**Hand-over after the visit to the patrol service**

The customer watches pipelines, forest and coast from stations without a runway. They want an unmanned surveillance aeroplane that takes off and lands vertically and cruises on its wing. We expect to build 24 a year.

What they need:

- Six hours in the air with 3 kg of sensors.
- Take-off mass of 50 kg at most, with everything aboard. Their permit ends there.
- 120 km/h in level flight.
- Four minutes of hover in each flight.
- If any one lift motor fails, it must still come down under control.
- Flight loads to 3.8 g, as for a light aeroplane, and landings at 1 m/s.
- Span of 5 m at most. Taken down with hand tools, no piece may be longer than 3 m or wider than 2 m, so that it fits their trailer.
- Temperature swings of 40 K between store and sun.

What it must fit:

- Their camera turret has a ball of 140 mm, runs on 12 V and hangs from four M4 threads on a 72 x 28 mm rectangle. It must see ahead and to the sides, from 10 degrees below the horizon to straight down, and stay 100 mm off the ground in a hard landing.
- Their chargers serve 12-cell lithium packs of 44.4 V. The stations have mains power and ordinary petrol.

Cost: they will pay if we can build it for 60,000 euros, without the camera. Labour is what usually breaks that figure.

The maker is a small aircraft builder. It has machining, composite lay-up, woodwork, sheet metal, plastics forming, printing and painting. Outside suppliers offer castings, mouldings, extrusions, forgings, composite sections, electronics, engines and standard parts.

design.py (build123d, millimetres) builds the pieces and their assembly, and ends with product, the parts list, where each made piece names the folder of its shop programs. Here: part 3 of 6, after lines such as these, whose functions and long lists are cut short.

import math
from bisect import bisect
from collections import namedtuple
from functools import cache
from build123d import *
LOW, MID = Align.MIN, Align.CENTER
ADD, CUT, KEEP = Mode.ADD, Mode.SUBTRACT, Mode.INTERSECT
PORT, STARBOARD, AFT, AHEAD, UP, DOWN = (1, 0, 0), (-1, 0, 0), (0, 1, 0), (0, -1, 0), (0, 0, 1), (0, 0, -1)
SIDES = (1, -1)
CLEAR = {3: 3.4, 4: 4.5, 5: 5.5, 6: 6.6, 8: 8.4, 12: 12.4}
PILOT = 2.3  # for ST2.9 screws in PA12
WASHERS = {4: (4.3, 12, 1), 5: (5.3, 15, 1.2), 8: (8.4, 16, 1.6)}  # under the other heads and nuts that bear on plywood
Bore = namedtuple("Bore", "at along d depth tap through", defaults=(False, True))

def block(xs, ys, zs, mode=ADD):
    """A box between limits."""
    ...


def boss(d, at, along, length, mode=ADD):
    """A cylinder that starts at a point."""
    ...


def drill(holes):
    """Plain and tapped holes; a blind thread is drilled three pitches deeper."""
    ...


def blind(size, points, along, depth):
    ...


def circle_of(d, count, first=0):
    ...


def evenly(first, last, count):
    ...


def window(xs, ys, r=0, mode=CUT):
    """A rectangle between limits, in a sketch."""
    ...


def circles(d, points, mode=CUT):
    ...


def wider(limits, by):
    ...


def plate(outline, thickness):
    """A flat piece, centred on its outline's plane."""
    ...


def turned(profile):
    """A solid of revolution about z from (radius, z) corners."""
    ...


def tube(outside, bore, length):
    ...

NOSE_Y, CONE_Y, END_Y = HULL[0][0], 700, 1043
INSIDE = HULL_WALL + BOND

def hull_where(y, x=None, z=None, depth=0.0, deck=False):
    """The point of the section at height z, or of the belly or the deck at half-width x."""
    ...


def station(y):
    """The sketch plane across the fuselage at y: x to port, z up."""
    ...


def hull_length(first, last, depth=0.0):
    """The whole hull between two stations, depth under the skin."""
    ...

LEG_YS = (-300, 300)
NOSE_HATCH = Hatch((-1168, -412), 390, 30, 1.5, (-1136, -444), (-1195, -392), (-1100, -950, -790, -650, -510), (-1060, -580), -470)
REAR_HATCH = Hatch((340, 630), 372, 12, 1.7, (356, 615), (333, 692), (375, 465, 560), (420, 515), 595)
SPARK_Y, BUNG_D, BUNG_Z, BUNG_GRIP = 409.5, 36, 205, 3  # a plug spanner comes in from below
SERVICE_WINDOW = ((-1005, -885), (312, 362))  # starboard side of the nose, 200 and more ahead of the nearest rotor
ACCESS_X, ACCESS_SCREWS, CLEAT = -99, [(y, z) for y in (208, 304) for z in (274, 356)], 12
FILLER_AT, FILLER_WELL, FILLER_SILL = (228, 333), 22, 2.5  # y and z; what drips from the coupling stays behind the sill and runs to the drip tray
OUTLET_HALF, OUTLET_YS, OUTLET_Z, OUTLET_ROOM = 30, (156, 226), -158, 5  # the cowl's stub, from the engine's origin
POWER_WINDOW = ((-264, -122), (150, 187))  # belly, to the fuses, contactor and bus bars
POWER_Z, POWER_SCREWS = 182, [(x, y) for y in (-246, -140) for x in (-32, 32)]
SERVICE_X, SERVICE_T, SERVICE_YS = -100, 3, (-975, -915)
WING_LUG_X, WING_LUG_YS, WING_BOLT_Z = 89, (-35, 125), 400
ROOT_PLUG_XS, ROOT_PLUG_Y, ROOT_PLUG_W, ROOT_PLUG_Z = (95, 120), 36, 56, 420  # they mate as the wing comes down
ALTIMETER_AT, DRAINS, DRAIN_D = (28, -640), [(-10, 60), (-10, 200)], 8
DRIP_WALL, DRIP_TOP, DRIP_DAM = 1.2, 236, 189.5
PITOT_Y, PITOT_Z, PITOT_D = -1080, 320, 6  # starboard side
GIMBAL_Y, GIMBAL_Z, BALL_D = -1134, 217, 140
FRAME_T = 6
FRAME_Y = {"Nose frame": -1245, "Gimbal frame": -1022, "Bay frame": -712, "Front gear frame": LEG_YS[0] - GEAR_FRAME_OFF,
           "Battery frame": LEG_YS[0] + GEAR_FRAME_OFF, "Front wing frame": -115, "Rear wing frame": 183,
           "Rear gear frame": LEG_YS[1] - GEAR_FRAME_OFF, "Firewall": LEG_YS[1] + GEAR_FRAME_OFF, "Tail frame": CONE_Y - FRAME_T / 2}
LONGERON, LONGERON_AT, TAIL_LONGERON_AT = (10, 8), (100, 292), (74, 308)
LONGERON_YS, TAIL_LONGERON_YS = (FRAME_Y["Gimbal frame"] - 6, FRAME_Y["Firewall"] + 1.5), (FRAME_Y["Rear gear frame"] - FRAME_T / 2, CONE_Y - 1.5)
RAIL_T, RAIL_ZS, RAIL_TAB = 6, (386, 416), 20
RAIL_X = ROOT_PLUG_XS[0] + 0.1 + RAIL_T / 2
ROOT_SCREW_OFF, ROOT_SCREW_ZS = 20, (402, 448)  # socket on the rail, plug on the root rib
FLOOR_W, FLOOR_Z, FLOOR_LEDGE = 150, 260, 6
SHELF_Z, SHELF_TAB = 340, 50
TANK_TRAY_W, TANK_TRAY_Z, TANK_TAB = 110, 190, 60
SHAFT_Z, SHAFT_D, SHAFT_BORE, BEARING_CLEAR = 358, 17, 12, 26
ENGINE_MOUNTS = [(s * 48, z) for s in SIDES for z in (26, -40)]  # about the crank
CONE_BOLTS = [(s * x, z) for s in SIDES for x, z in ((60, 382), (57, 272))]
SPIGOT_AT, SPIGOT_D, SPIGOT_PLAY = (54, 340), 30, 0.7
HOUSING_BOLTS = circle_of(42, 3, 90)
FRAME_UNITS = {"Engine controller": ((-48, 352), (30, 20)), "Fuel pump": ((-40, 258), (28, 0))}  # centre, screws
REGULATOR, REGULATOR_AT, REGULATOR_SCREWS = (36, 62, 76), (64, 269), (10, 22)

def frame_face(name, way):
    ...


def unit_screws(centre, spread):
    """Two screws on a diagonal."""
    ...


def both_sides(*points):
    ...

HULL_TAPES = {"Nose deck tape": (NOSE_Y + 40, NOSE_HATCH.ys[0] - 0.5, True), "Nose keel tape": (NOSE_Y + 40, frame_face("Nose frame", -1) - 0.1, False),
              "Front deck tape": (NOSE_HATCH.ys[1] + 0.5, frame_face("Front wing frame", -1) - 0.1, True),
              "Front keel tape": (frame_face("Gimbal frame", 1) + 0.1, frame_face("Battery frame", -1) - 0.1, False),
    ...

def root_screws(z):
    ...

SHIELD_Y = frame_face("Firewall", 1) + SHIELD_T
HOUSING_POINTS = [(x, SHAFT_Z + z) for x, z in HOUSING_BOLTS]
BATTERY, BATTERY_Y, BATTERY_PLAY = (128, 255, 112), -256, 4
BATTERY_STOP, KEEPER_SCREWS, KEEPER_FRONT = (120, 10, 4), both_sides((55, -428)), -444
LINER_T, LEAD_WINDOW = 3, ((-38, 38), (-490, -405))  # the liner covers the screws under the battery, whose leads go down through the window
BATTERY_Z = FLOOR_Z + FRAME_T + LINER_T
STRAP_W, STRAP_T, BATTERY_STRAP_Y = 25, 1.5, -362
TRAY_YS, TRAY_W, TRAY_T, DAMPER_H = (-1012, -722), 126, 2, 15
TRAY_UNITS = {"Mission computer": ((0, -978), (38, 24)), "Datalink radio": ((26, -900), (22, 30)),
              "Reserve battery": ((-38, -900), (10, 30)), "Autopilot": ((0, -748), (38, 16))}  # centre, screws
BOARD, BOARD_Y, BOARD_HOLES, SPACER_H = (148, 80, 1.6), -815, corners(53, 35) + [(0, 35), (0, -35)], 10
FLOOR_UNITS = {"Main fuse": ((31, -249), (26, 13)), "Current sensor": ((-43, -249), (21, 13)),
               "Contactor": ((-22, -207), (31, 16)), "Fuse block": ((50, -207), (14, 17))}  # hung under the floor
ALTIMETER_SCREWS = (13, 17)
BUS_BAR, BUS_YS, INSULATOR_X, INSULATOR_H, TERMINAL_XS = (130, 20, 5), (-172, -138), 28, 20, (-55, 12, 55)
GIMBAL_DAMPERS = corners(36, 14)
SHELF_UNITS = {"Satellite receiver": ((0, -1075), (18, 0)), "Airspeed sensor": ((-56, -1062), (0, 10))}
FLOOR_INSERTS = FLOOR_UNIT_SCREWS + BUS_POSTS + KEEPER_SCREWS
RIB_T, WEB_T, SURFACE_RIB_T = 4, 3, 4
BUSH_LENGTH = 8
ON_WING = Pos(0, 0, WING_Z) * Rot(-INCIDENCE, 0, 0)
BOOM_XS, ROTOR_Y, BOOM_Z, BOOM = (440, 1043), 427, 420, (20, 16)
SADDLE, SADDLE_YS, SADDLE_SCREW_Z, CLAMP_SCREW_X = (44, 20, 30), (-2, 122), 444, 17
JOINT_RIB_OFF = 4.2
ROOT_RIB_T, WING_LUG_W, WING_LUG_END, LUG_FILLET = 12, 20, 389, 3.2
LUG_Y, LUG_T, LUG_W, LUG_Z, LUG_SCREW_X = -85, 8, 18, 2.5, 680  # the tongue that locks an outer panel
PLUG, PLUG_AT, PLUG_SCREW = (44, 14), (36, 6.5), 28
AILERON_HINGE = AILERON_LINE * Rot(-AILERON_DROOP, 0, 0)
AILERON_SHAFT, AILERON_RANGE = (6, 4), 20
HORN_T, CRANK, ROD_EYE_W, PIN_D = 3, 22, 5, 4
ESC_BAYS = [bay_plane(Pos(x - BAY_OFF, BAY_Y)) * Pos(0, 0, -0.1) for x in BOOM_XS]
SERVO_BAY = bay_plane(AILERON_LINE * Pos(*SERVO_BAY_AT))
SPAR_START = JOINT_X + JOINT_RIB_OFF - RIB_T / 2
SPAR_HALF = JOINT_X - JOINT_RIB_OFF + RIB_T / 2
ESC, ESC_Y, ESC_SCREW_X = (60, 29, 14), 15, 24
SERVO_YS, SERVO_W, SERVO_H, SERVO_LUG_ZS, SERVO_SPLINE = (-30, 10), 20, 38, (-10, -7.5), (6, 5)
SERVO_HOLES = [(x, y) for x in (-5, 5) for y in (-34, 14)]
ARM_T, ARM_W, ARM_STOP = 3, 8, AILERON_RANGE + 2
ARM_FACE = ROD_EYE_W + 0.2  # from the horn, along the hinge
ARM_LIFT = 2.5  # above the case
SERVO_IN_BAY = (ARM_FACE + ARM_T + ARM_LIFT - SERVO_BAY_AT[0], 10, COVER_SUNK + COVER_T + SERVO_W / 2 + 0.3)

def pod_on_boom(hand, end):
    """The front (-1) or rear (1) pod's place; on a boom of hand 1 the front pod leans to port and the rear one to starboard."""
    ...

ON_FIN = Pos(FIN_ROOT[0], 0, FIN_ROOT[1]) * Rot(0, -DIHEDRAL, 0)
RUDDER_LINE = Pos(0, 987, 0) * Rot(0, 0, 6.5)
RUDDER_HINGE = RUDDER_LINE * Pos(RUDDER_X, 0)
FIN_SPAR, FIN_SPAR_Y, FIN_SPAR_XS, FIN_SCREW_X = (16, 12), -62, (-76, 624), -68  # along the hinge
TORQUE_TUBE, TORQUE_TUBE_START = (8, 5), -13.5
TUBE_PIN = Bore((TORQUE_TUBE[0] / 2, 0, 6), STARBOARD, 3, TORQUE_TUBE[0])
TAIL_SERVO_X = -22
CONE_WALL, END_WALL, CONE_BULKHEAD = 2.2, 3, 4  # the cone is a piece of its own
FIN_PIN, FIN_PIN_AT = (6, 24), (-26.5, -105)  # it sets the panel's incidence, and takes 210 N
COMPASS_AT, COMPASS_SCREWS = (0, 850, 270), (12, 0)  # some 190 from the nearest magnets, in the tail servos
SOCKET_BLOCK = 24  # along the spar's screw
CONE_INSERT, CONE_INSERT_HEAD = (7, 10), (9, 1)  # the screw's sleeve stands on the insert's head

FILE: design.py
def make_tail_cone():
    start, outer = CONE_Y + 0.1, hull_length(CONE_Y + 0.1, END_Y)

    def beyond_roots(inset):
        with BuildPart() as wedges:
            with Locations(ON_FIN):
                block((-inset, 100), (750, 1100), (-45, 45))
            mirror(about=Plane.YZ)
        return wedges.part

    with BuildPart() as fittings:
        with Locations(ON_FIN * RUDDER_LINE):
            block((TAIL_SERVO_X - 22, 6), (SERVO_YS[0] - 12, SERVO_YS[1] + 12), (-13.5, 13.5))
            block((FIN_SPAR_XS[0] - 3, 10), wider((FIN_SPAR_Y,) * 2, SOCKET_BLOCK / 2), (-12, 12))
            boss(11, (FIN_SCREW_X, FIN_SPAR_Y, 0), AHEAD, 23)
            block((FIN_PIN_AT[0] - 5, 0), (FIN_PIN_AT[1] - 8, FIN_SPAR_Y), (-8, 8))
        block((0, 100), (922, 925), (388, 470))
        block((0, 44), (906, 932), (SHAFT_Z + 28, 470))  # the bridge between the sockets: 23 MPa under 175 N on each panel
        # Each insert sits in a pad that runs out along the wall; 175 N on each panel pulls on it with 570 N at most, 3 MPa in the wall.
        for (x, z), slope in zip(CONE_BOLTS, SIDES):
            with BuildSketch(Plane((x, start, z), x_dir=(1, 0, slope), z_dir=(-slope, 0, 1))):
                Polygon((-8, 0), (30, 0), (30, 60), (14, 60), (-8, 16), align=None)
            extrude(amount=8, both=True)
        block((SPIGOT_AT[0], 100), (start, start + 12), wider((SPIGOT_AT[1],) * 2, SPIGOT_D / 2 - 1))
        boss(SPIGOT_D, (SPIGOT_AT[0], start, SPIGOT_AT[1]), AFT, 12)
        block((0, 20), wider((COMPASS_AT[1],) * 2, 8), (250, COMPASS_AT[2]))
        mirror(about=Plane.YZ)
        with BuildSketch(station(start)):
            window((-100, 100), (230, 420), mode=ADD)
            circles(56, [(0, SHAFT_Z)])
            window((-36, 36), (268, 320), 12)
        extrude(amount=-CONE_BULKHEAD)
    with BuildPart() as spigot:  # two of them, bedded in filled epoxy over release wax, carry shear and twist into the tail frame: 1900 N each, 7 MPa
        boss(SPIGOT_D - SPIGOT_PLAY, (SPIGOT_AT[0], start + 1, SPIGOT_AT[1]), AHEAD, FRAME_T + 2)
        chamfer(spigot.edges().group_by(Axis.Y)[0], 0.8)
        mirror(about=Plane.YZ)
    with BuildPart() as room:
        add(hull_length(CONE_Y - 8, END_Y - END_WALL, CONE_WALL))
        add(beyond_roots(4), mode=CUT)
        add(fittings.part, mode=CUT)
    with BuildPart() as pockets:
        with Locations(ON_FIN * RUDDER_LINE):
            block((TAIL_SERVO_X + SERVO_LUG_ZS[0], 20), wider(SERVO_YS, 8), wider((0, 0), SERVO_W / 2 + 0.6))
            block((TAIL_SERVO_X - SERVO_H - 2, 0), wider(SERVO_YS, 0.3), wider((0, 0), SERVO_W / 2 + 0.3))
            for z, y in SERVO_HOLES:
                boss(PILOT, (TAIL_SERVO_X, y, z), STARBOARD, 21)
            boss(FIN_SPAR[0] + 0.2, (FIN_SPAR_XS[0], FIN_SPAR_Y, 0), PORT, 100)
            boss(FIN_PIN[0] + 0.2, (FIN_PIN_AT[0] - 1, FIN_PIN_AT[1], 0), PORT, 30)
            boss(3.3, (FIN_SCREW_X, FIN_SPAR_Y, 0), AHEAD, 23)
            boss(CLEAR[4], (FIN_SCREW_X, FIN_SPAR_Y, 0), AFT, 20)
            boss(9.5, (FIN_SCREW_X, FIN_SPAR_Y + SOCKET_BLOCK / 2, 0), AFT, 125)  # screw and driver come in through the end wall
        for x, z in CONE_BOLTS[:2]:
            boss(CONE_INSERT[0], (x, CONE_Y, z), AFT, CONE_INSERT[1] + 3)
            boss(CONE_INSERT_HEAD[0], (x, CONE_Y, z), AFT, CONE_INSERT_HEAD[1])
        boss(SPIGOT_D - 8, (SPIGOT_AT[0], start - 10, SPIGOT_AT[1]), AFT, 24)
        boss(CLEAR[4], Vector(COMPASS_AT) + Vector(COMPASS_SCREWS), DOWN, 6)
        boss(8.4, Vector(COMPASS_AT) + Vector(*COMPASS_SCREWS, -6), DOWN, 20)
        mirror(about=Plane.YZ)
    with BuildPart() as part:
        add(outer)
        add(beyond_roots(0), mode=CUT)
        add(room.part, mode=CUT)
        add(spigot.part)
        add(pockets.part, mode=CUT)
        drill([Bore((0, END_Y, SHAFT_Z), AHEAD, BEARING_CLEAR, END_WALL)] + [Bore((x, END_Y, z), AHEAD, CLEAR[4], END_WALL) for x, z in HOUSING_POINTS])
    return part.part


# ---------------------------------------------------------------- servos and linkages
def make_servo_case():
    with BuildPart() as part:
        block(wider((0, 0), SERVO_W / 2), SERVO_YS, (-SERVO_H, 0))
        fillet(part.edges().filter_by(Axis.Z), 1.5)
        block((-9, 9), wider(SERVO_YS, 7.5), SERVO_LUG_ZS)
        drill([Bore((x, y, SERVO_LUG_ZS[1]), DOWN, 3.2, 2.5) for x, y in SERVO_HOLES])
        add(turned([(0, 0), (3.03, 0), (3.03, -3), (7.1, -3), (7.1, -7.2), (0, -7.2)]), mode=CUT)
    return part.part


SPLINE_HOLES = blind(3, [(0, 0, SERVO_SPLINE[1])], DOWN, 6)


def make_servo_output():
    with BuildPart() as part:
        add(turned([(0, SERVO_SPLINE[1]), (2.7, SERVO_SPLINE[1]), (3, SERVO_SPLINE[1] - 0.3), (3, -3.1), (7, -3.1), (7, -7.1), (0, -7.1)]))
        drill(SPLINE_HOLES)
    return part.part


ARM_HOLES = [Bore((CRANK, 0, ARM_T), DOWN, 3, ARM_T, True)]


def make_servo_arm():
    with BuildPart() as part:
        with BuildSketch():
            SlotCenterPoint((CRANK / 2, 0), (CRANK, 0), ARM_W)
            Circle(6)
        extrude(amount=ARM_T)
        boss(12, (0, 0, 0), DOWN, 2)
        boss(SERVO_SPLINE[0], (0, 0, -2), UP, SERVO_SPLINE[1] - 0.5, CUT)
        drill(ARM_HOLES + [Bore((0, 0, 0), UP, CLEAR[3], ARM_T)])
    return part.part


SERVO_AT = ON_WING * SERVO_BAY * Location(Plane(SERVO_IN_BAY, x_dir=UP, z_dir=STARBOARD))
AILERON_AT = ON_WING * AILERON_HINGE
ARM_AT = Location(Plane((SERVO_AT * Pos(0, 0, ARM_LIFT)).position, x_dir=-Plane(AILERON_AT).z_dir, z_dir=Plane(SERVO_AT).z_dir))
ROD_ENDS = ((ARM_AT * Pos(CRANK, 0, ARM_T + ARM_FACE / 2)).position, (AILERON_AT * Pos(ARM_FACE / 2, 0, -CRANK)).position)
PUSHROD_LENGTH = (ROD_ENDS[1] - ROD_ENDS[0]).length


def make_pushrod():
    with BuildPart() as part:
        boss(3, (0, 0, 0), PORT, PUSHROD_LENGTH)
        for x, way in ((0, PORT), (PUSHROD_LENGTH, STARBOARD)):
            boss(ROD_EYE_W - 0.4, (x, 0, 0), way, 16)
            boss(9, (x, 0, -ROD_EYE_W / 2), UP, ROD_EYE_W)
            boss(PIN_D + 0.06, (x, 0, -ROD_EYE_W / 2), UP, ROD_EYE_W, CUT)
    return part.part


def make_link_screw():
    """Shoulder screw, 4 mm shoulder on an M3 thread; z = 0 is the shoulder's seat."""
    with BuildPart() as part:
        add(turned([(0, -ARM_T), (1.5, -ARM_T), (1.5, 0), (PIN_D / 2, 0), (PIN_D / 2, ARM_FACE), (3.5, ARM_FACE), (3.5, ARM_FACE + 2.5), (0, ARM_FACE + 2.5)]))
        key_socket(2, ARM_FACE + 2.5, 1.6)
    return part.part


def key_socket(across, top, depth):
    with BuildSketch(Plane.XY.offset(top)) as hexagon:
        RegularPolygon(across / 2, 6, major_radius=False)
    extrude(hexagon.sketch, amount=-depth, mode=CUT)


COUPLING_LENGTH = 19.5
COUPLING_HOLES = [Bore((7, 0, 14), STARBOARD, TUBE_PIN.d, 14)]


def make_spline_coupling():
    # Two hubs and the sliding disc that keeps the tube's side loads off the servo, drawn as one piece
    with BuildPart() as part:
        add(turned([(3, 0), (7, 0), (7, COUPLING_LENGTH), (4.02, COUPLING_LENGTH), (4.02, 8), (1.5, 8), (1.5, 4.5), (3, 4.5)]))
        drill(COUPLING_HOLES)
    return part.part


def flanged_bush(shaft):
    return turned([(shaft / 2 + 0.03, -1), (shaft / 2 + 2, -1), (shaft / 2 + 2, 0), (shaft / 2 + 1, 0), (shaft / 2 + 1, BUSH_LENGTH - 1), (shaft / 2 + 0.03, BUSH_LENGTH - 1)])


def make_aileron_bush():
    return flanged_bush(AILERON_SHAFT[0])


def make_tail_bush():
    return flanged_bush(TORQUE_TUBE[0])


# ---------------------------------------------------------------- engine, drive shaft and fuel
MOUNT, MOUNT_STUD = (20, 15), 16  # rubber bobbin
ENGINE_Y = SHIELD_Y + MOUNT[1]
ON_ENGINE = Pos(0, ENGINE_Y, SHAFT_Z)
CYLINDER_Y, CRANK_END, ENGINE_PLATE = SPARK_Y - ENGINE_Y, 185, 6
# The crank's fan draws 0.05 kg/s through the bay at any airspeed and blows it over fins and silencer, inside the cowl. It leaves 80 K warmer, 20 below the belly.
FAN_D, FAN_YS, FAN_EYE = 92, (7, 26), 66
COWL_HALF, COWL_T = 41, 1
COWL_SIDE = [(2, -30), (30, -30), (30, -50), (102, -50), (102, -40), (OUTLET_YS[1], -40), (OUTLET_YS[1], -106), (116, -106), (104, -124), (2, -124)]
SILENCER_Z, TAIL_PIPE_Y, TAIL_PIPE_Z = -73, 204, -188
CLUTCH_D, CLUTCH_YS, STUB_D = 70, (140, 162), 12
THROTTLE_AT, THROTTLE_FACE, THROTTLE_RANGE = (42, 50), 72, 80  # x and y of the butterfly; y of its servo
THROTTLE_HOLES = blind(3, [(THROTTLE_AT[0], THROTTLE_FACE + 6, z) for z in (10, -21)], AHEAD, 6)
# The link shaft's two rubber couplings put the drive's first twisting mode at 2700 rpm, under the 3800 at which the clutch closes; in the cruise the
# shaft then has 5 +- 1.6 N m. They let the engine move 4.3 on its mounts, which sag 0.9 at 1 g and 3.4 at 3.8 g.
LINK_YS, LINK_HUB_D, LINK_HUB_L, LINK_RUBBER, LINK_TUBE_D = (513, 631), 26, 22, (56, 14), 18
CROSS_PIN_D, LINK_PIN_Y = 5, 523  # the clutch slips at 12 N m, when a pin presses 100 MPa into its shaft
# The shaft is a tube. With link, hub and propeller on its ends it whirls at 12000 to 14200 rpm, and bends with the blades tilting at 11000 and more: 47% over the rated 7500.
SHAFT_FLATS = (15, 34)  # across and long; they slide in the link, so the tail comes off with its shaft
FLATS_PLAY = 0.15  # off the shaft; the torque never turns round, so the flats stay on one flank
SHAFT_PLAY = 0.02  # the rear bearing locates the shaft; it slides in the front one as the cone grows with heat
SHAFT_YS, SHAFT_CHAMFER = (LINK_YS[1] - 30, 1071), 0.8
HUB_YS, PROP_T, PROP_D, PROP_ANGLE, PROP_BOLTS = (END_Y - END_WALL, 1080), 18, 508, 53, circle_of(29, 4, 45)
HUB_PIN_Y = 1058
BEARING_D, BEARING_W, BEARING_RING_D = 30, 7, 21.2  # 6903, sealed
HOUSING_PROFILE = [(BEARING_D / 2 + 0.5, 0), (25.5, 0), (26, 0.5), (26, 6), (18, 6), (18, 10.5), (17.5, 11), (BEARING_CLEAR / 2, 11), (BEARING_CLEAR / 2, BEARING_W),
                   (BEARING_D / 2, BEARING_W), (BEARING_D / 2, 0.5)]
HOUSING_HOLES = [Bore((x, y, 0), UP, 4, 6, True) for x, y in HOUSING_BOLTS]
HUB_LENGTH = HUB_YS[1] - HUB_YS[0]
HUB_PROFILE = [(SHAFT_D / 2, 0), (10.5, 0), (10.5, 7), (12, 7), (12, HUB_LENGTH - 12), (20, HUB_LENGTH - 12), (20, HUB_LENGTH), (4.98, HUB_LENGTH), (4.98, HUB_LENGTH + 9.5),
               (4.5, HUB_LENGTH + 10), (0, HUB_LENGTH + 10), (0, 33), (SHAFT_D / 2, 33)]
PROP_HUB_HOLES = [Bore((x, y, HUB_LENGTH), DOWN, 4, 12, True) for x, y in PROP_BOLTS]
PROP_HUB_PIN = Bore((12, 0, HUB_PIN_Y - HUB_YS[0]), STARBOARD, CROSS_PIN_D, 24)
SHAFT_HOLES = [Bore((SHAFT_D / 2, 0, HUB_PIN_Y - SHAFT_YS[0]), STARBOARD, CROSS_PIN_D, SHAFT_D)]
SPINNER_D, SPINNER_RIM, SPINNER_CAP_D, SPINNER_H = 42, 6, 20, 20
SPINNER_HOLES = [Bore((x, y, SPINNER_RIM), DOWN, CLEAR[4], SPINNER_RIM) for x, y in PROP_BOLTS]
TANK, TANK_R, TANK_WALL = (182, 284, 190), 32, 3  # 8.6 litres; the vent valve shuts at 8.2
TANK_AT = (0, (FRAME_Y["Front wing frame"] + FRAME_Y["Rear wing frame"]) / 2, TANK_TRAY_Z + FRAME_T + TANK[2] / 2)
TANK_STRAP_YS = (-55, 90)
# A full tank overflows through its relief valve: a filling pump of 2 litres a minute raises 0.05 bar, and the walls swell by 3 of the 4 that they have.
TANK_PORTS = [Bore((x, 90, TANK[2] / 2), DOWN, 12, TANK_WALL + 1) for x in evenly(-48, 48, 5)]  # all in the roof: fill, feed, vent, relief, level


def engine_cowl():
    """The fan's housing, and the sheet round cylinder and silencer with its outlet."""
    with BuildPart() as cowl:
        for inset, mode in ((0, ADD), (COWL_T, CUT)):
            with BuildSketch(Plane.YZ):
                Polygon(*COWL_SIDE, align=None)
                if inset:
                    offset(amount=-inset, kind=Kind.INTERSECTION)
            extrude(amount=COWL_HALF - inset, both=True, mode=mode)
            block(wider((0, 0), OUTLET_HALF - inset), wider(OUTLET_YS, -inset), (OUTLET_Z, SILENCER_Z), mode)
            boss(FAN_D + 7 - 4 * inset, (0, ENGINE_PLATE * inset, 0), AFT, 30 - 9 * inset, mode)
    return cowl.part


def make_engine():
    tx, ty = THROTTLE_AT
    with BuildPart() as part:
        with BuildSketch(station(ENGINE_PLATE)):
            window((-57, 57), (-49, 35), 9, ADD)
            circles(CLEAR[5], ENGINE_MOUNTS)
        extrude(amount=ENGINE_PLATE)
        add(engine_cowl())
        boss(FAN_EYE, (0, 0, 0), AFT, ENGINE_PLATE, CUT)
        boss(60, (0, 28, 0), AFT, 78)
        boss(58, (0, 112, 0), AFT, 16)  # generator stator
        boss(30, (0, 106, 0), AFT, 22)
        boss(52, (0, CYLINDER_Y, 0), DOWN, 120)
        with BuildSketch(*[Plane.XY.offset(-54 - 8 * k) for k in range(9)]):
            window((-38, 38), wider((CYLINDER_Y,) * 2, 38), 14, ADD)
        extrude(amount=-2)
        boss(16, (0, CYLINDER_Y, -120), DOWN, 18)  # spark plug and cap
        boss(24, (0, CYLINDER_Y, SILENCER_Z), AFT, 56)  # header, silencer and tail pipe
        boss(58, (0, 106, SILENCER_Z), AFT, 115)
        boss(16, (0, TAIL_PIPE_Y, SILENCER_Z), DOWN, SILENCER_Z - TAIL_PIPE_Z)
        boss(13, (0, TAIL_PIPE_Y, TAIL_PIPE_Z), UP, 80, CUT)
        boss(26, (0, ty, 0), PORT, 52)  # throttle body, injector and air filter
        boss(12, (34, ty, 0), UP, 26)
        boss(38, (52, ty, 0), PORT, 12)
        block((26, tx + 7), (THROTTLE_FACE - 4, THROTTLE_FACE + 6), (-25, 14))
        block((tx - 6.2, tx + 8), (THROTTLE_FACE - 5, THROTTLE_FACE + 7), (-17.2, 6.2), CUT)
        boss(18, (30, ty, 0), PORT, 38, CUT)
        boss(4.06, (tx, ty - 14, 0), AFT, 28, CUT)
        boss(15.06, (0, 10, 0), AFT, 120, CUT)
        boss(50, (0, CYLINDER_Y - 13.2, 0), AFT, 26.4, CUT)  # crankcase, and the bore
        boss(44, (0, CYLINDER_Y, -30), DOWN, 78, CUT)
        drill(THROTTLE_HOLES)
    return part.part


def make_crankshaft():
    # Fan, crank, generator rotor and the closed clutch with its output stub, drawn as one piece
    front, back = FAN_YS
    with BuildPart() as part:
        add(turned([(0, front + 5), (12, front + 5), (12, back - 2), (FAN_D / 2, back - 2), (FAN_D / 2, back), (7.5, back), (7.5, CYLINDER_Y - 13), (24, CYLINDER_Y - 13),
                    (24, CYLINDER_Y + 13), (7.5, CYLINDER_Y + 13), (7.5, 130), (30, 130), (30, 110), (37, 110), (37, 136), (12, 138), (12, CLUTCH_YS[0]),
                    (CLUTCH_D / 2, CLUTCH_YS[0]), (CLUTCH_D / 2, CLUTCH_YS[1]), (STUB_D / 2, CLUTCH_YS[1]), (STUB_D / 2, CRANK_END - 0.8), (STUB_D / 2 - 0.8, CRANK_END),
                    (0, CRANK_END)]))
        with BuildSketch(Plane.XY.offset(front)):
            with PolarLocations(FAN_D / 2 - 8, 16):
                Rectangle(15, 1.5)
        extrude(amount=back - front - 1)
        drill([Bore((STUB_D / 2, 0, LINK_PIN_Y - ENGINE_Y), STARBOARD, CROSS_PIN_D, STUB_D)])
    return part.part


def make_throttle_spindle():
    """Butterfly on its spindle, shut; z along the spindle from the butterfly's middle."""
    reach = THROTTLE_FACE - THROTTLE_AT[1]
    with BuildPart() as part:
        boss(4, (0, 0, -13), UP, 27)
        boss(17, (-0.5, 0, 0), PORT, 1)
        boss(8, (0, 0, 13.2), UP, reach - 13.7)
        boss(5, (0, 0, reach), DOWN, 4, CUT)
    return part.part


def make_throttle_servo_case():
    with BuildPart() as part:
        block((-6, 6), (-17, 6), (-24, 0))
        block((-6, 6), (-24.5, 13.5), (-8, -6))
        drill([Bore((0, y, -6), DOWN, 3.2, 2) for y in (10, -21)])
        add(turned([(0, 0), (2.53, 0), (2.53, -2), (4.6, -2), (4.6, -5.2), (0, -5.2)]), mode=CUT)
    return part.part


def make_throttle_servo_output():
    return turned([(0, 4), (2.5, 4), (2.5, -2.1), (4.5, -2.1), (4.5, -5.1), (0, -5.1)])


def make_link_shaft():
    # Two rubber couplings, the tube between them and two hubs, the rear one round the tube, drawn as one piece
    length = LINK_YS[1] - LINK_YS[0]
    with BuildPart() as part:
        boss(LINK_HUB_D, (0, 0, 0), UP, LINK_HUB_L)
        boss(LINK_TUBE_D, (0, 0, 0), UP, length)
        boss(LINK_HUB_D + 6, (0, 0, length), DOWN, SHAFT_FLATS[1] + 4)
        for z, way in ((LINK_HUB_L, UP), (length, DOWN)):
            boss(LINK_RUBBER[0], (0, 0, z), way, LINK_RUBBER[1])
        boss(STUB_D + 0.02, (0, 0, 0), UP, LINK_HUB_L - 1, CUT)
        with BuildSketch(Plane.XY.offset(length)):
            Circle(SHAFT_D / 2 + 0.01)
            Rectangle(2 * SHAFT_D, SHAFT_FLATS[0], mode=KEEP)
        extrude(amount=-SHAFT_FLATS[1], mode=CUT)
        drill([Bore((LINK_HUB_D / 2, 0, LINK_PIN_Y - LINK_YS[0]), STARBOARD, CROSS_PIN_D, LINK_HUB_D)])
    return part.part


def make_drive_shaft():
    length = SHAFT_YS[1] - SHAFT_YS[0]
    with BuildPart() as part:
        Cylinder((SHAFT_D - SHAFT_PLAY) / 2, length, align=(MID, MID, LOW))
        chamfer(part.edges().filter_by(GeomType.CIRCLE), SHAFT_CHAMFER)
        boss(SHAFT_BORE, (0, 0, 0), UP, length, CUT)
        for s in SIDES:
            block((-SHAFT_D, SHAFT_D), (s * (SHAFT_FLATS[0] - FLATS_PLAY) / 2, s * SHAFT_D), (0, SHAFT_FLATS[1]), CUT)
        drill(SHAFT_HOLES)
    return part.part


def make_bearing_housing():
    with BuildPart() as part:
        add(turned(HOUSING_PROFILE))
        drill(HOUSING_HOLES)
    return part.part


def make_bearing_inner_ring():
    return tube(BEARING_RING_D, SHAFT_D, BEARING_W)


def make_bearing_outer_ring():
    return tube(BEARING_D, BEARING_RING_D + 0.1, BEARING_W)


def make_propeller_hub():
    with BuildPart() as part:
        add(turned(HUB_PROFILE))
        drill(PROP_HUB_HOLES + [PROP_HUB_PIN])
    return part.part


def make_cruise_propeller():
    """20 x 12 pusher: blades along x; turning anticlockwise seen from +z, it blows along +z."""
    with BuildPart() as blade:
        for r, chord, thick in ((18, 18, 13), (45, 26, 8), (80, 36, 6), (130, 38, 4.6), (180, 31, 3.4), (225, 21, 2.2), (PROP_D / 2, 10, 1.2)):
            with BuildSketch(Plane.YZ.offset(r)):
                with Locations((0, PROP_T / 2)):
                    Ellipse(chord / 2, thick / 2, rotation=-min(math.degrees(math.atan(305 / (2 * math.pi * r))), 36))
        loft()
    with BuildPart() as part:
        Cylinder(SPINNER_D / 2, PROP_T, align=(MID, MID, LOW))
        with PolarLocations(0, 2):
            add(blade.part)
        drill([Bore((0, 0, 0), UP, 10, PROP_T)] + [Bore((x, y, 0), UP, CLEAR[4], PROP_T) for x, y in PROP_BOLTS])
    return part.part


def make_spinner():
    r = SPINNER_CAP_D / 2
    with BuildPart() as part:
        with BuildSketch(Plane.XZ):
            with BuildLine():
                Polyline((0, SPINNER_H), (0, 0), (SPINNER_D / 2, 0), (SPINNER_D / 2, SPINNER_RIM), (r, SPINNER_RIM), (r, SPINNER_H - r))
                RadiusArc((r, SPINNER_H - r), (0, SPINNER_H), -r)
            make_face()
        revolve(axis=Axis.Z)
        drill(SPINNER_HOLES)
    return part.part


def tank_body(depth):
    with BuildPart() as part:
        Box(*[size - 2 * depth for size in TANK])
        fillet(part.edges(), TANK_R - depth)
    return part.part


def make_fuel_tank():
    with BuildPart() as part:
        add(tank_body(0))
        add(tank_body(TANK_WALL), mode=CUT)
        drill(TANK_PORTS)
    return part.part


TANK_STEM = [(3.5, -11), (4.8, -6.6), (4.2, -6.6), (4.2, 2), (8, 2), (8, 4.5)]  # barbed; it squeezes its grommet by 18%


def make_tank_grommet():
    return turned([(3.8, 2), (9, 2), (9, 0), (6, 0), (6, -TANK_WALL - 0.2), (6.8, -TANK_WALL - 0.2), (5.5, -6.5), (3.8, -6.5)])


BARB_Z, BARB_REACH = 9, 16


def tank_elbow(inside):
    """A stem in a grommet, with a barb that points along y; inside: its profile in the tank."""
    with BuildPart() as part:
        add(turned([*inside, *TANK_STEM, (5, 4.5), (5, 13), (0, 13), (0, BARB_Z + 1.6), (1.5, BARB_Z + 1.6)]))
        boss(5, (0, 2, BARB_Z), AFT, BARB_REACH - 2)
        boss(2.8, (0, 0, BARB_Z), AFT, BARB_REACH, CUT)
    return part.part


def make_tank_fitting():
    return tank_elbow([(1.5, -20), (2.5, -20), (2.5, -11)])


def make_vent_valve():
    return tank_elbow([(1.5, -14), (3.5, -14)])


def make_relief_valve():
    with BuildPart() as part:
        add(turned([(2.8, -11), *TANK_STEM, (7, 4.5), (7, 20), (0, 20), (0, BARB_Z + 3), (2.8, BARB_Z + 3)]))
        boss(7.5, (0, 4, BARB_Z), AFT, BARB_REACH - 4)
        boss(5.4, (0, 0, BARB_Z), AFT, BARB_REACH, CUT)
    return part.part


def make_level_sensor():
    return turned([(0, 10 - TANK[2]), (3.5, 10 - TANK[2]), *TANK_STEM, (7, 4.5), (7, 14), (0, 14)])


def strap(inside):
    with BuildSketch() as band:
        add(inside)
        offset(amount=STRAP_T)
        add(inside, mode=CUT)
    return plate(band.sketch, STRAP_W)


def make_tank_strap():
    w, h, tray = TANK[0] / 2, TANK[2] / 2, (TANK_TRAY_W / 2, -TANK[2] / 2 - FRAME_T)
    centre = (w - TANK_R, TANK_R - h)
    angle = math.atan2(tray[1] - centre[1], tray[0] - centre[0]) + math.acos(TANK_R / math.dist(tray, centre))
    touch = (centre[0] + TANK_R * math.cos(angle), centre[1] + TANK_R * math.sin(angle))
    with BuildSketch() as inside:
        RectangleRounded(2 * w, 2 * h, TANK_R)
        Polygon((-touch[0], touch[1]), (-tray[0], tray[1]), tray, touch, align=None)
    return strap(inside.sketch)


def make_battery_strap():
    with BuildSketch() as inside:
        window(wider((0, 0), BATTERY[0] / 2), (FLOOR_Z - BATTERY_Z, BATTERY[2]), mode=ADD)
    return strap(inside.sketch)


def bobbin(d, size, stud):
    """Rubber mount: a stud below, a tapped hole above."""
    with BuildPart() as part:
        add(turned([(0, -stud), (size / 2, -stud), (size / 2, 0), (d / 2, 0), (d / 2, 2), (d / 2 - 1.5, DAMPER_H / 2), (d / 2, DAMPER_H - 2), (d / 2, DAMPER_H), (0, DAMPER_H)]))
        boss(size, (0, 0, DAMPER_H), DOWN, 8, CUT)
    return part.part


def make_engine_mount():
    return bobbin(MOUNT[0], 5, MOUNT_STUD)


def make_damper():
    return bobbin(15, 4, 12)


# ---------------------------------------------------------------- gimbal
BALL_BAND, LENS_D, TRUNNION_D = 24.5, 44, 20
GIMBAL_PAN, GIMBAL_TILT = 8, 9
YOKE_TOP, GIMBAL_TOP, PAN_SHAFT_D = 86, SHELF_Z - DAMPER_H - GIMBAL_Z, 40
GIMBAL_HOLES = blind(4, [(x, y, GIMBAL_TOP) for x, y in GIMBAL_DAMPERS], DOWN, 13)
LENS_Y = -60


def make_gimbal_ball():
    with BuildPart() as part:
        Sphere(BALL_D / 2, rotation=(0, 90, 0))
        block((-BALL_BAND, BALL_BAND), (LENS_Y - 4, BALL_D), (-BALL_D, BALL_D), KEEP)
        boss(TRUNNION_D, (-42, 0, 0), PORT, 84)
        boss(LENS_D, (0, LENS_Y + 2, 0), AHEAD, 10, CUT)
    return part.part


def make_gimbal_window():
    with BuildPart() as part:
        boss(LENS_D, (0, LENS_Y + 2, 0), AHEAD, 4)
    return part.part


def make_gimbal_yoke():
    with BuildPart() as part:
        Sphere(BALL_D / 2, rotation=(0, 90, 0))
        boss(88, (0, 0, 40), UP, YOKE_TOP - 40)
        boss(PAN_SHAFT_D, (0, 0, YOKE_TOP), UP, 12)
        boss(PAN_SHAFT_D + 10, (0, 0, YOKE_TOP + 8), UP, 4)
        boss(BALL_D + 2, (-BALL_BAND - 0.5, 0, 0), PORT, 2 * BALL_BAND + 1, CUT)
        boss(TRUNNION_D + 0.06, (-42.2, 0, 0), PORT, 84.4, CUT)
        for s in SIDES:
            for y, z in circle_of(84, 3, 225):  # the cheeks' screw wells
                boss(4.5, (s * 50, y, z), (s, 0, 0), 12, CUT)
    return part.part


def make_gimbal_base():
    shaft, top = PAN_SHAFT_D / 2 + 0.03, GIMBAL_TOP
    with BuildPart() as part:
        add(turned([(shaft, YOKE_TOP + 0.5), (48, YOKE_TOP + 0.5), (48, top), (12, top), (12, top + 10), (0, top + 10), (0, YOKE_TOP + 12.1),
                    (shaft + 5.2, YOKE_TOP + 12.1), (shaft + 5.2, YOKE_TOP + 7.9), (shaft, YOKE_TOP + 7.9)]))
        drill(GIMBAL_HOLES)
    return part.part


# ---------------------------------------------------------------- electrics
UNIT_SCREWS = {name: spread for table in (FRAME_UNITS, TRAY_UNITS, FLOOR_UNITS, SHELF_UNITS) for name, (_, spread) in table.items()}
UNIT_SCREWS.update({"Laser altimeter": ALTIMETER_SCREWS, "Compass": COMPASS_SCREWS, "Charge regulator": REGULATOR_SCREWS})
FLANGE_T, STUD_XS = 5, {"Main fuse": 19, "Current sensor": 13, "Contactor": 34}
STUD_SEAT_D, STUD_SEAT, STUD_LENGTH = 16, INSULATOR_H + BUS_BAR[2], 12  # M8; every seat is level with the bus bars' underside
LINK_W, LINK_T = 18, 3  # flat links join fuse, sensor, contactor and bus bar: 4 A/mm2 in the hover
LINK_PITCH, BUS_LINK_PITCH = FLOOR_UNITS["Contactor"][0][1] - FLOOR_UNITS["Current sensor"][0][1], BUS_YS[0] - FLOOR_UNITS["Contactor"][0][1]
# The power board's converters: engine, payload, autopilot, then aileron and ruddervator to port and to starboard. Rows: three of their sockets, and the batteries' plugs.
CONVERTER_XS, SOCKET_ROWS = evenly(-63, 63, 7), (16, 23.5, 31, -33)
BATTERY_PLUG, BATTERY_PLUG_Z, BATTERY_POLE_X = (52, 30, 22), 34, 12
ESC_HOLES = blind(3, [(s * ESC_SCREW_X, 0, 0) for s in SIDES], UP, 7.5)
BUS_HOLES = [Bore((x, 0, BUS_BAR[2] / 2), DOWN, 6, BUS_BAR[2], True) for x in TERMINAL_XS]
INSULATOR_HOLES = [Bore((0, 0, INSULATOR_H), DOWN, 5, 8, True)]
PLUG_HOLES = [Bore((s * PLUG_SCREW, 0, 0), DOWN, 3, 5, True) for s in SIDES]


def unit_holes(name):
    return blind(4, [(x, y, 0) for x, y in unit_screws((0, 0), UNIT_SCREWS[name])], UP, 7.5)


def housing(name, length, width, height):
    """A unit's case on z = 0, with its two mounting threads."""
    with BuildSketch() as outline:
        RectangleRounded(length, width, 3)
    extrude(outline.sketch, amount=height)
    drill(unit_holes(name))


def fins(length, width, top, depth):
    for x in evenly(-length / 2 + 7, length / 2 - 7, round(length / 8)):
        block((x - 2, x + 2), (-width / 2, width / 2), (top - depth, top), CUT)


def sockets(points, size=(12, 6, 5)):
    """Keyed sockets that stand on a case."""
    for x, y, z in points:
        block(wider((x, x), size[0] / 2), wider((y, y), size[1] / 2), (z, z + size[2]))
        block(wider((x, x), size[0] / 2 - 1), wider((y, y), size[1] / 2 - 1), (z + 1, z + size[2]), CUT)


def make_mission_computer():
    with BuildPart() as part:
        housing("Mission computer", 92, 62, 30)
        block((-46, 46), (-31, 14), (30, 42))
        fins(92, 62, 42, 11)
        sockets([(x, 23, 30) for x in (-25, 0, 25)])
    return part.part


def make_datalink_radio():
    with BuildPart() as part:
        housing("Datalink radio", 62, 78, 22)
        sockets([(0, 30, 22)])
        for x in (-18, 18):
            boss(9, (x, -22, 22), UP, 150)
    return part.part


def make_reserve_battery():
    with BuildPart() as part:
        housing("Reserve battery", 42, 78, 42)
        sockets([(0, 30, 42)])
    return part.part


def make_autopilot():
    with BuildPart() as part:
        housing("Autopilot", 92, 44, 14)
        block((-19, 19), (-19, 19), (14, 36))
        sockets([(s * 33, y, 14) for s in SIDES for y in (-12, 0, 12)])
    return part.part


def make_satellite_receiver():
    with BuildPart() as part:
        add(turned([(0, 0), (30, 0), (30, 12), (24, 18), (0, 20)]))
        drill(unit_holes("Satellite receiver"))
    return part.part


def make_compass():
    with BuildPart() as part:
        housing("Compass", 36, 26, 12)
    return part.part


def make_airspeed_sensor():
    with BuildPart() as part:
        housing("Airspeed sensor", 20, 32, 13)
        for x in (-4, 4):
            boss(3, (x, -16, 7), AHEAD, 7)
    return part.part


def make_laser_altimeter():
    with BuildPart() as part:
        housing("Laser altimeter", 36, 44, 14)
        boss(18, (0, 0, 14), UP, 10)
    return part.part


def make_engine_controller():
    with BuildPart() as part:
        housing("Engine controller", 76, 56, 22)
        sockets([(x, 0, 22) for x in (-18, 18)], (24, 10, 8))
    return part.part


def make_charge_regulator():
    with BuildPart() as part:
        housing("Charge regulator", *REGULATOR)
        for z in evenly(14, REGULATOR[2] - 6, 8):  # upright fins on the side toward the engine
            block((REGULATOR[0] / 2 - 16, REGULATOR[0]), wider((0, 0), REGULATOR[1]), (z - 2, z + 2), CUT)
    return part.part


def make_fuel_pump():
    with BuildPart() as part:
        housing("Fuel pump", 70, 30, 12)
        boss(28, (-35, 0, 24), PORT, 48)
        boss(20, (13, 0, 24), PORT, 22)
        boss(5, (-43, 0, 24), PORT, 86)
    return part.part


def flanged(name, length, width):
    """A power unit's foot on z = 0, with its two screw holes and its studs."""
    with BuildSketch() as outline:
        RectangleRounded(length, width, 3)
        circles(CLEAR[5], unit_screws((0, 0), UNIT_SCREWS[name]))
    extrude(outline.sketch, amount=FLANGE_T)
    for s in SIDES * (name in STUD_XS):
        boss(STUD_SEAT_D, (s * STUD_XS[name], 0, 0), UP, STUD_SEAT)
        boss(8, (s * STUD_XS[name], 0, STUD_SEAT), UP, STUD_LENGTH)


def make_contactor():
    with BuildPart() as part:
        flanged("Contactor", 88, 46)
        boss(44, (0, 0, 0), UP, 50)
    return part.part


def make_main_fuse():
    with BuildPart() as part:
        flanged("Main fuse", 66, 36)
        block(wider((0, 0), STUD_XS["Main fuse"]), (-7.5, 7.5), (0, STUD_SEAT - 2))
    return part.part


def make_current_sensor():
    with BuildPart() as part:
        flanged("Current sensor", 56, 36)
        block((-15, 15), (-12, 12), (0, 16))
    return part.part


def make_fuse_block():
    with BuildPart() as part:
        flanged("Fuse block", 46, 46)
        block((-22, 22), (-10, 10), (0, 24))
    return part.part


def make_lift_battery():
    front = -BATTERY[1] / 2
    with BuildPart() as part:
        Box(*BATTERY, align=(MID, MID, LOW))
        fillet(part.edges().filter_by(Axis.Z), 6)
        block((-45, 45), (-30, 30), (BATTERY[2] - 26, BATTERY[2]), CUT)  # a sunk handle to lift it, and one to pull it
        block((-45, 45), (-7, 7), (BATTERY[2] - 6, BATTERY[2]))
        block((-45, 45), (front - 22, front), (78, 92))
        block((-39, 39), (front - 17, front), (78, 92), CUT)
        for s in SIDES:
            boss(10, (s * BATTERY_POLE_X, front, BATTERY_PLUG_Z), AFT, 17, CUT)
    return part.part

def make_battery_plug():
    with BuildPart() as part:
        Box(*BATTERY_PLUG, align=(MID, Align.MAX, MID))
        fillet(part.edges().filter_by(Axis.Y), 5)
        for s in SIDES:
            boss(10, (s * BATTERY_POLE_X, 0, 0), AFT, 16)
    return part.part


def make_speed_controller():
    with BuildPart() as part:
        Box(*ESC, align=(MID, MID, LOW))
        fillet(part.edges().filter_by(Axis.Z), 3)
        drill(ESC_HOLES)
    return part.part


def bus_outline():
    with BuildSketch() as outline:
        RectangleRounded(*BUS_BAR[:2], 3)
        circles(CLEAR[5], both_sides((INSULATOR_X, 0)))
    return outline.sketch


def make_bus_bar():
    with BuildPart() as part:
        add(plate(bus_outline(), BUS_BAR[2]))
        drill(BUS_HOLES)
    return part.part


def link_bar(pitch, far_hole):
    """From a stud at the origin, along x."""
    with BuildSketch() as outline:
        SlotCenterPoint((pitch / 2, 0), (pitch, 0), LINK_W)
        circles(CLEAR[8], [(0, 0)])
        circles(far_hole, [(pitch, 0)])
    return plate(outline.sketch, LINK_T)


def make_link_bar():
    return link_bar(LINK_PITCH, CLEAR[8])


def make_bus_link():
    return link_bar(BUS_LINK_PITCH, CLEAR[6])


def make_insulator():
    with BuildPart() as part:
        with BuildSketch():
            RegularPolygon(8, 6, major_radius=False)
        extrude(amount=INSULATOR_H)
        boss(5, (0, 0, 0), DOWN, FRAME_T - 0.5)
        drill(INSULATOR_HOLES)
    return part.part


def make_power_board():
    with BuildPart() as part:
        with BuildSketch():
            Rectangle(*BOARD[:2])
            circles(3.2, BOARD_HOLES)
        extrude(amount=BOARD[2])
    return part.part


def make_board_spacer():
    with BuildPart() as part:
        with BuildSketch():
            RegularPolygon(2.75, 6, major_radius=False)
            Circle(1.5, mode=CUT)
        extrude(amount=SPACER_H)
    return part.part


def connector():
    """Mixed power and signal connector: its flange lies on z = 0 and its body passes through the rib."""
    block(wider((0, 0), PLUG_SCREW + 4), wider((0, 0), PLUG[1] / 2), (-5, 0))
    block(wider((0, 0), PLUG[0] / 2), wider((0, 0), PLUG[1] / 2), (-12, JOINT_RIB_OFF + RIB_T / 2 - 0.1))
    drill(PLUG_HOLES)


def connector_nose(play, z, amount, mode):
    with BuildSketch(Plane.XY.offset(z)) as keyed:
        Trapezoid(PLUG[0] - 5 + play, PLUG[1] - 5 + play, 78)
    extrude(keyed.sketch, amount=amount, mode=mode)


def make_wing_socket():
    with BuildPart() as part:
        connector()
        connector_nose(0.4, JOINT_RIB_OFF + RIB_T / 2, -9, CUT)
    return part.part


def make_wing_plug():
    with BuildPart() as part:
        connector()
        connector_nose(0, 0, JOINT_RIB_OFF + RIB_T / 2 + 8, ADD)
    return part.part


ROOT_SOCKET_X = RAIL_X + RAIL_T / 2
ROOT_SOCKET_HOLES, ROOT_PLUG_HOLES = (blind(5, [(x, y - ROOT_PLUG_Y, z) for y, z in root_screws(height - ROOT_PLUG_Z)], PORT, 9.5)
                                      for x, height in zip((ROOT_SOCKET_X, ROOT_PLUG_XS[0]), ROOT_SCREW_ZS))


def root_nose(play, depth, mode):
    with BuildSketch() as keyed:
        with Locations(((ROOT_SOCKET_X + ROOT_PLUG_XS[1]) / 2, 0)):
            Trapezoid(ROOT_PLUG_W - 8 + play, 12 + play, 78, rotation=90)
    extrude(keyed.sketch, amount=-depth, mode=mode)


def make_root_socket():
    """Right-angle connector with floating contacts; it mates on z = 0."""
    with BuildPart() as part:
        block((ROOT_SOCKET_X, ROOT_PLUG_XS[1]), wider((0, 0), ROOT_PLUG_W / 2), (RAIL_ZS[0] - ROOT_PLUG_Z, -0.5))
        root_nose(1, 12, CUT)
        drill(ROOT_SOCKET_HOLES)
    return part.part


def make_root_plug():
    with BuildPart() as part:
        block(ROOT_PLUG_XS, wider((0, 0), ROOT_PLUG_W / 2), (0, 37))
        root_nose(0, 11, ADD)
        chamfer(part.edges().group_by(Axis.Z)[0], 1)
        drill(ROOT_PLUG_HOLES)
    return part.part


def bulkhead_part(head, body):
    """A panel fitting on an M12 x 0.75 thread."""
    return turned([(0, -body), (5, -body), (5, -12), (6, -12), (6, 0), (8, 0), (8, 2), (head, 2), (head, 7), (0, 7)])


def make_stop_switch():
    return bulkhead_part(12, 22)


def make_arming_switch():
    with BuildPart() as part:
        add(bulkhead_part(6.5, 26))
        block((-3, 3), (-0.8, 0.8), (1, 7), CUT)
    return part.part


def make_fuel_coupling():
    with BuildPart() as part:
        add(bulkhead_part(4, 24))
        boss(3, (0, 0, -24), UP, 26, CUT)
    return part.part


def make_pitot():
    with BuildPart() as part:
        boss(PITOT_D, (12, 0, 0), STARBOARD, 50)
        boss(PITOT_D + 1, (-38, 5, 0), AHEAD, 80)
        boss(2, (-38, -75, 0), AFT, 30, CUT)
    return part.part


# ---------------------------------------------------------------- standard fasteners
CAP_HEAD = {3: (5.5, 3, 2.5), 4: (7, 4, 3), 5: (8.5, 5, 4), 6: (10, 6, 5)}
BUTTON_HEAD = {3: (5.7, 1.65, 2), 4: (7.6, 2.2, 2.5), 5: (9.5, 2.75, 3), 6: (10.5, 3.3, 4)}
NUT = {4: (7, 5), 5: (8, 6.2), 8: (13, 6.8), 12: (18, 6)}


@cache
def cap_screw(size, length):
    d, h, key = CAP_HEAD[size]
    with BuildPart() as part:
        add(turned([(0, -length), (size * 0.39, -length), (size / 2, size * 0.11 - length), (size / 2, 0), (d / 2, 0), (d / 2, h * 0.9), (d * 0.45, h), (0, h)]))
        key_socket(key, h, h * 0.55)
    return part.part


@cache
def button_screw(size, length):
    d, h, key = BUTTON_HEAD[size]
    with BuildPart() as part:
        add(turned([(0, -length), (size * 0.39, -length), (size / 2, size * 0.11 - length), (size / 2, 0), (d / 2, 0), (d / 2, h * 0.15), (d * 0.45, h * 0.4), (d * 0.24, h), (0, h)]))
        key_socket(key, h, h * 0.6)
    return part.part


def tapping_screw(size, length):
    with BuildPart() as part:
        r, top = 0.95 * size, 0.83 * size
        add(turned([(0, -length), (0.1 * size, -length), (size / 2, 0.8 * size - length), (size / 2, 0), (r, 0), (r, 0.58 * top), (0.65 * r, top), (0, top)]))
        block((-r / 2, r / 2), (-0.3, 0.3), (top / 2, top), CUT)
        block((-0.3, 0.3), (-r / 2, r / 2), (top / 2, top), CUT)
    return part.part


def nut(size, pitch=None):
    across, height = NUT[size]
    with BuildPart() as part:
        with BuildSketch():
            RegularPolygon(across / 2, 6, major_radius=False)
            Circle(size / 2, mode=CUT)
        extrude(amount=height)
    return part.part


def washer(size):
    bore, outside, thickness = WASHERS[size]
    return tube(outside, bore, thickness)


def magnet(d, height):
    return turned([(0, 0), (d / 2, 0), (d / 2, height), (0, height)])


def dowel(d, length):
    return turned([(0, 0), (d * 0.4, 0), (d / 2, d * 0.1), (d / 2, length - d * 0.1), (d * 0.4, length), (0, length)])


# ---------------------------------------------------------------- where everything goes
def facing(at, way, x=None):
    """A place whose z points along way."""
    return Location(Plane(at, x_dir=x, z_dir=way))


def across(place, even="x"):
    """The starboard twin of a place, for a piece that is symmetrical along the named axis of its own."""
    plane = Plane(place)
    origin, x, z = (Vector(-v.X, v.Y, v.Z) for v in (plane.origin, plane.x_dir, plane.z_dir))
    return facing(origin, -z if even == "z" else z, -x if even == "x" else x)


def pair(places, even="x"):
    return [*places, *(across(place, even) for place in places)]


def ribs(base, xs):
    return pair([base * Location(Plane.YZ.offset(x)) for x in xs], "z")


def on_each(bases, points, way=UP):
    return [base * facing(point, way) for base in bases for point in points]


def spar_at(x, at):
    return ON_WING * facing((x, *at), PORT, AFT)


def unit_places(table, base):
    return {name: [base * Pos(*centre)] for name, (centre, _) in table.items()}


def unit_screw_places(table, base, thickness):
    return on_each([base], [(*p, -thickness) for unit in table.values() for p in unit_screws(*unit)], DOWN)


HERE = [Location()]
FLOOR_TOP, SHELF_TOP = FLOOR_Z + FRAME_T, SHELF_Z + FRAME_T
TRAY_TOP = FLOOR_TOP + DAMPER_H + TRAY_T
ON_SHELF, ON_TRAY = Pos(0, 0, SHELF_TOP), Pos(0, 0, TRAY_TOP)
ON_FRAME = Location(station(frame_face("Rear gear frame", -1)))
HATCHES = (NOSE_HATCH, REAR_HATCH)
BUS_Z = FLOOR_Z - INSULATOR_H - BUS_BAR[2]  # the bars' underside
COVER_SEATS = [facing((ACCESS_X, y, z), STARBOARD, AFT if y < LEG_YS[1] else AHEAD) for y, z in ACCESS_SCREWS]
COVER_SEATS += [facing((x, y, POWER_Z), DOWN, AFT if y < sum(POWER_WINDOW[0]) / 2 else AHEAD) for x, y in POWER_SCREWS]
PANEL_ATS = [facing((SERVICE_X, *at), STARBOARD) for at in [(y, sum(SERVICE_WINDOW[1]) / 2) for y in SERVICE_YS] + [FILLER_AT]]
TANK_ATS = [Pos(TANK_AT) * Pos(port.at) for port in TANK_PORTS]
ON_GIMBAL = Pos(0, GIMBAL_Y, GIMBAL_Z)
ON_YOKE = ON_GIMBAL * Rot(0, 0, GIMBAL_PAN)
ON_BALL = ON_YOKE * Rot(GIMBAL_TILT, 0, 0)
BOOM_ATS = [Pos(s * x, 0, 0) for s in SIDES for x in BOOM_XS]
TUBE_ATS, BOOM_HANDS = [boom * Pos(0, 0, BOOM_Z) for boom in BOOM_ATS], (1, -1, -1, 1)
POD_ATS = [boom * pod_on_boom(hand, end) for boom, hand in zip(TUBE_ATS, BOOM_HANDS) for end in (-1, 1)]
CLAMP_ATS = [boom * Location(station(y)) * Pos(0, BOOM_Z) for boom in BOOM_ATS for y in SADDLE_YS]
BAY_ATS = pair([ON_WING * bay for bay in (*ESC_BAYS, SERVO_BAY)])
ESC_BAY_ATS = BAY_ATS[:2] + BAY_ATS[3:5]
SOCKET_AT = ON_WING * facing((SPAR_HALF - RIB_T, *PLUG_AT), PORT, AFT)
PLUG_PLACE = ON_WING * facing((SPAR_START + RIB_T, *PLUG_AT), STARBOARD, AHEAD)
KEEPER_TOP = LUG_Z - LUG_T / 2 - 0.1
HINGE_AT = ON_FIN * RUDDER_LINE
RUDDER_AT = ON_FIN * RUDDER_HINGE
TAIL_SERVO_AT = HINGE_AT * facing((TAIL_SERVO_X, 0, 0), PORT, DOWN)
SERVO_ATS = pair([SERVO_AT]) + pair([TAIL_SERVO_AT])
ROOT_PLUG_AT = Pos(0, ROOT_PLUG_Y, ROOT_PLUG_Z)
BLADE_WAY = (math.cos(math.radians(PROP_ANGLE)), 0, math.sin(math.radians(PROP_ANGLE)))
HOUSING_ATS = [facing((0, CONE_Y, SHAFT_Z), AFT, STARBOARD), facing((0, HUB_YS[0], SHAFT_Z), AHEAD, PORT)]
THROTTLE_SERVO_AT = ON_ENGINE * facing((THROTTLE_AT[0], THROTTLE_FACE, 0), AHEAD, PORT)
FIREWALL_FRONT = frame_face("Firewall", -1)


def on_shaft(y):
    return facing((0, y, SHAFT_Z), AFT, BLADE_WAY)


def on_stud(name, side, under=0.0):
    """A point under the seat of a power unit's port (1) or starboard (-1) stud."""
    x, y = FLOOR_UNITS[name][0]
    return Vector(x + side * STUD_XS[name], y, BUS_Z - under)


PLACES = {
    **{name: HERE for name in ("Port shell", "Starboard shell", "Nose hatch", "Rear hatch", "Chin panel", "Inlet panel", "Service panel", "Access cover", "Power cover", "Tail cone")},
    **{name: HERE for name in ("Outlet panel", "Tank drip tray", "Pump drip tray", *HULL_TAPES)},
    "Drain elbow": [Pos(x, y, hull_where(y, x=abs(x), depth=INSIDE + DRIP_WALL)[1]) for x, y in DRAINS],
    **{name: [Location(station(y))] for name, y in FRAME_Y.items()},
    "Longeron": pair([facing((LONGERON_AT[0], LONGERON_YS[0], LONGERON_AT[1]), AFT)]),
    "Tail longeron": pair([facing((TAIL_LONGERON_AT[0], TAIL_LONGERON_YS[0], TAIL_LONGERON_AT[1]), AFT)]),
    "Floor": [Pos(0, 0, FLOOR_Z + FRAME_T / 2)],
    "Gimbal shelf": [Pos(0, 0, SHELF_Z + FRAME_T / 2)],
    "Floor insert": [Pos(*p, FLOOR_TOP) for p in FLOOR_INSERTS],
    "Battery stop": [Pos(0, BATTERY_Y + (BATTERY[1] + BATTERY_STOP[1]) / 2 + 0.5, BATTERY_Z + BATTERY_STOP[2] / 2)],
    "Battery liner": [Pos(0, 0, BATTERY_Z - LINER_T / 2)],
    "Battery keeper": [Pos(0, 0, BATTERY_Z + FRAME_T / 2)],
    "Keeper screw": [Pos(*p, BATTERY_Z + FRAME_T) for p in KEEPER_SCREWS],
    "Wing rail": ribs(Location(), [RAIL_X]),
    "Root socket": pair([ROOT_PLUG_AT], "y"), "Root plug": pair([ROOT_PLUG_AT], "y"),
    "Root socket screw": pair([facing((RAIL_X - RAIL_T / 2, *p), STARBOARD) for p in root_screws(ROOT_SCREW_ZS[0])]),
    "Root plug screw": pair([facing((WING_LUG_X - ROOT_RIB_T / 2, *p), STARBOARD) for p in root_screws(ROOT_SCREW_ZS[1])]),
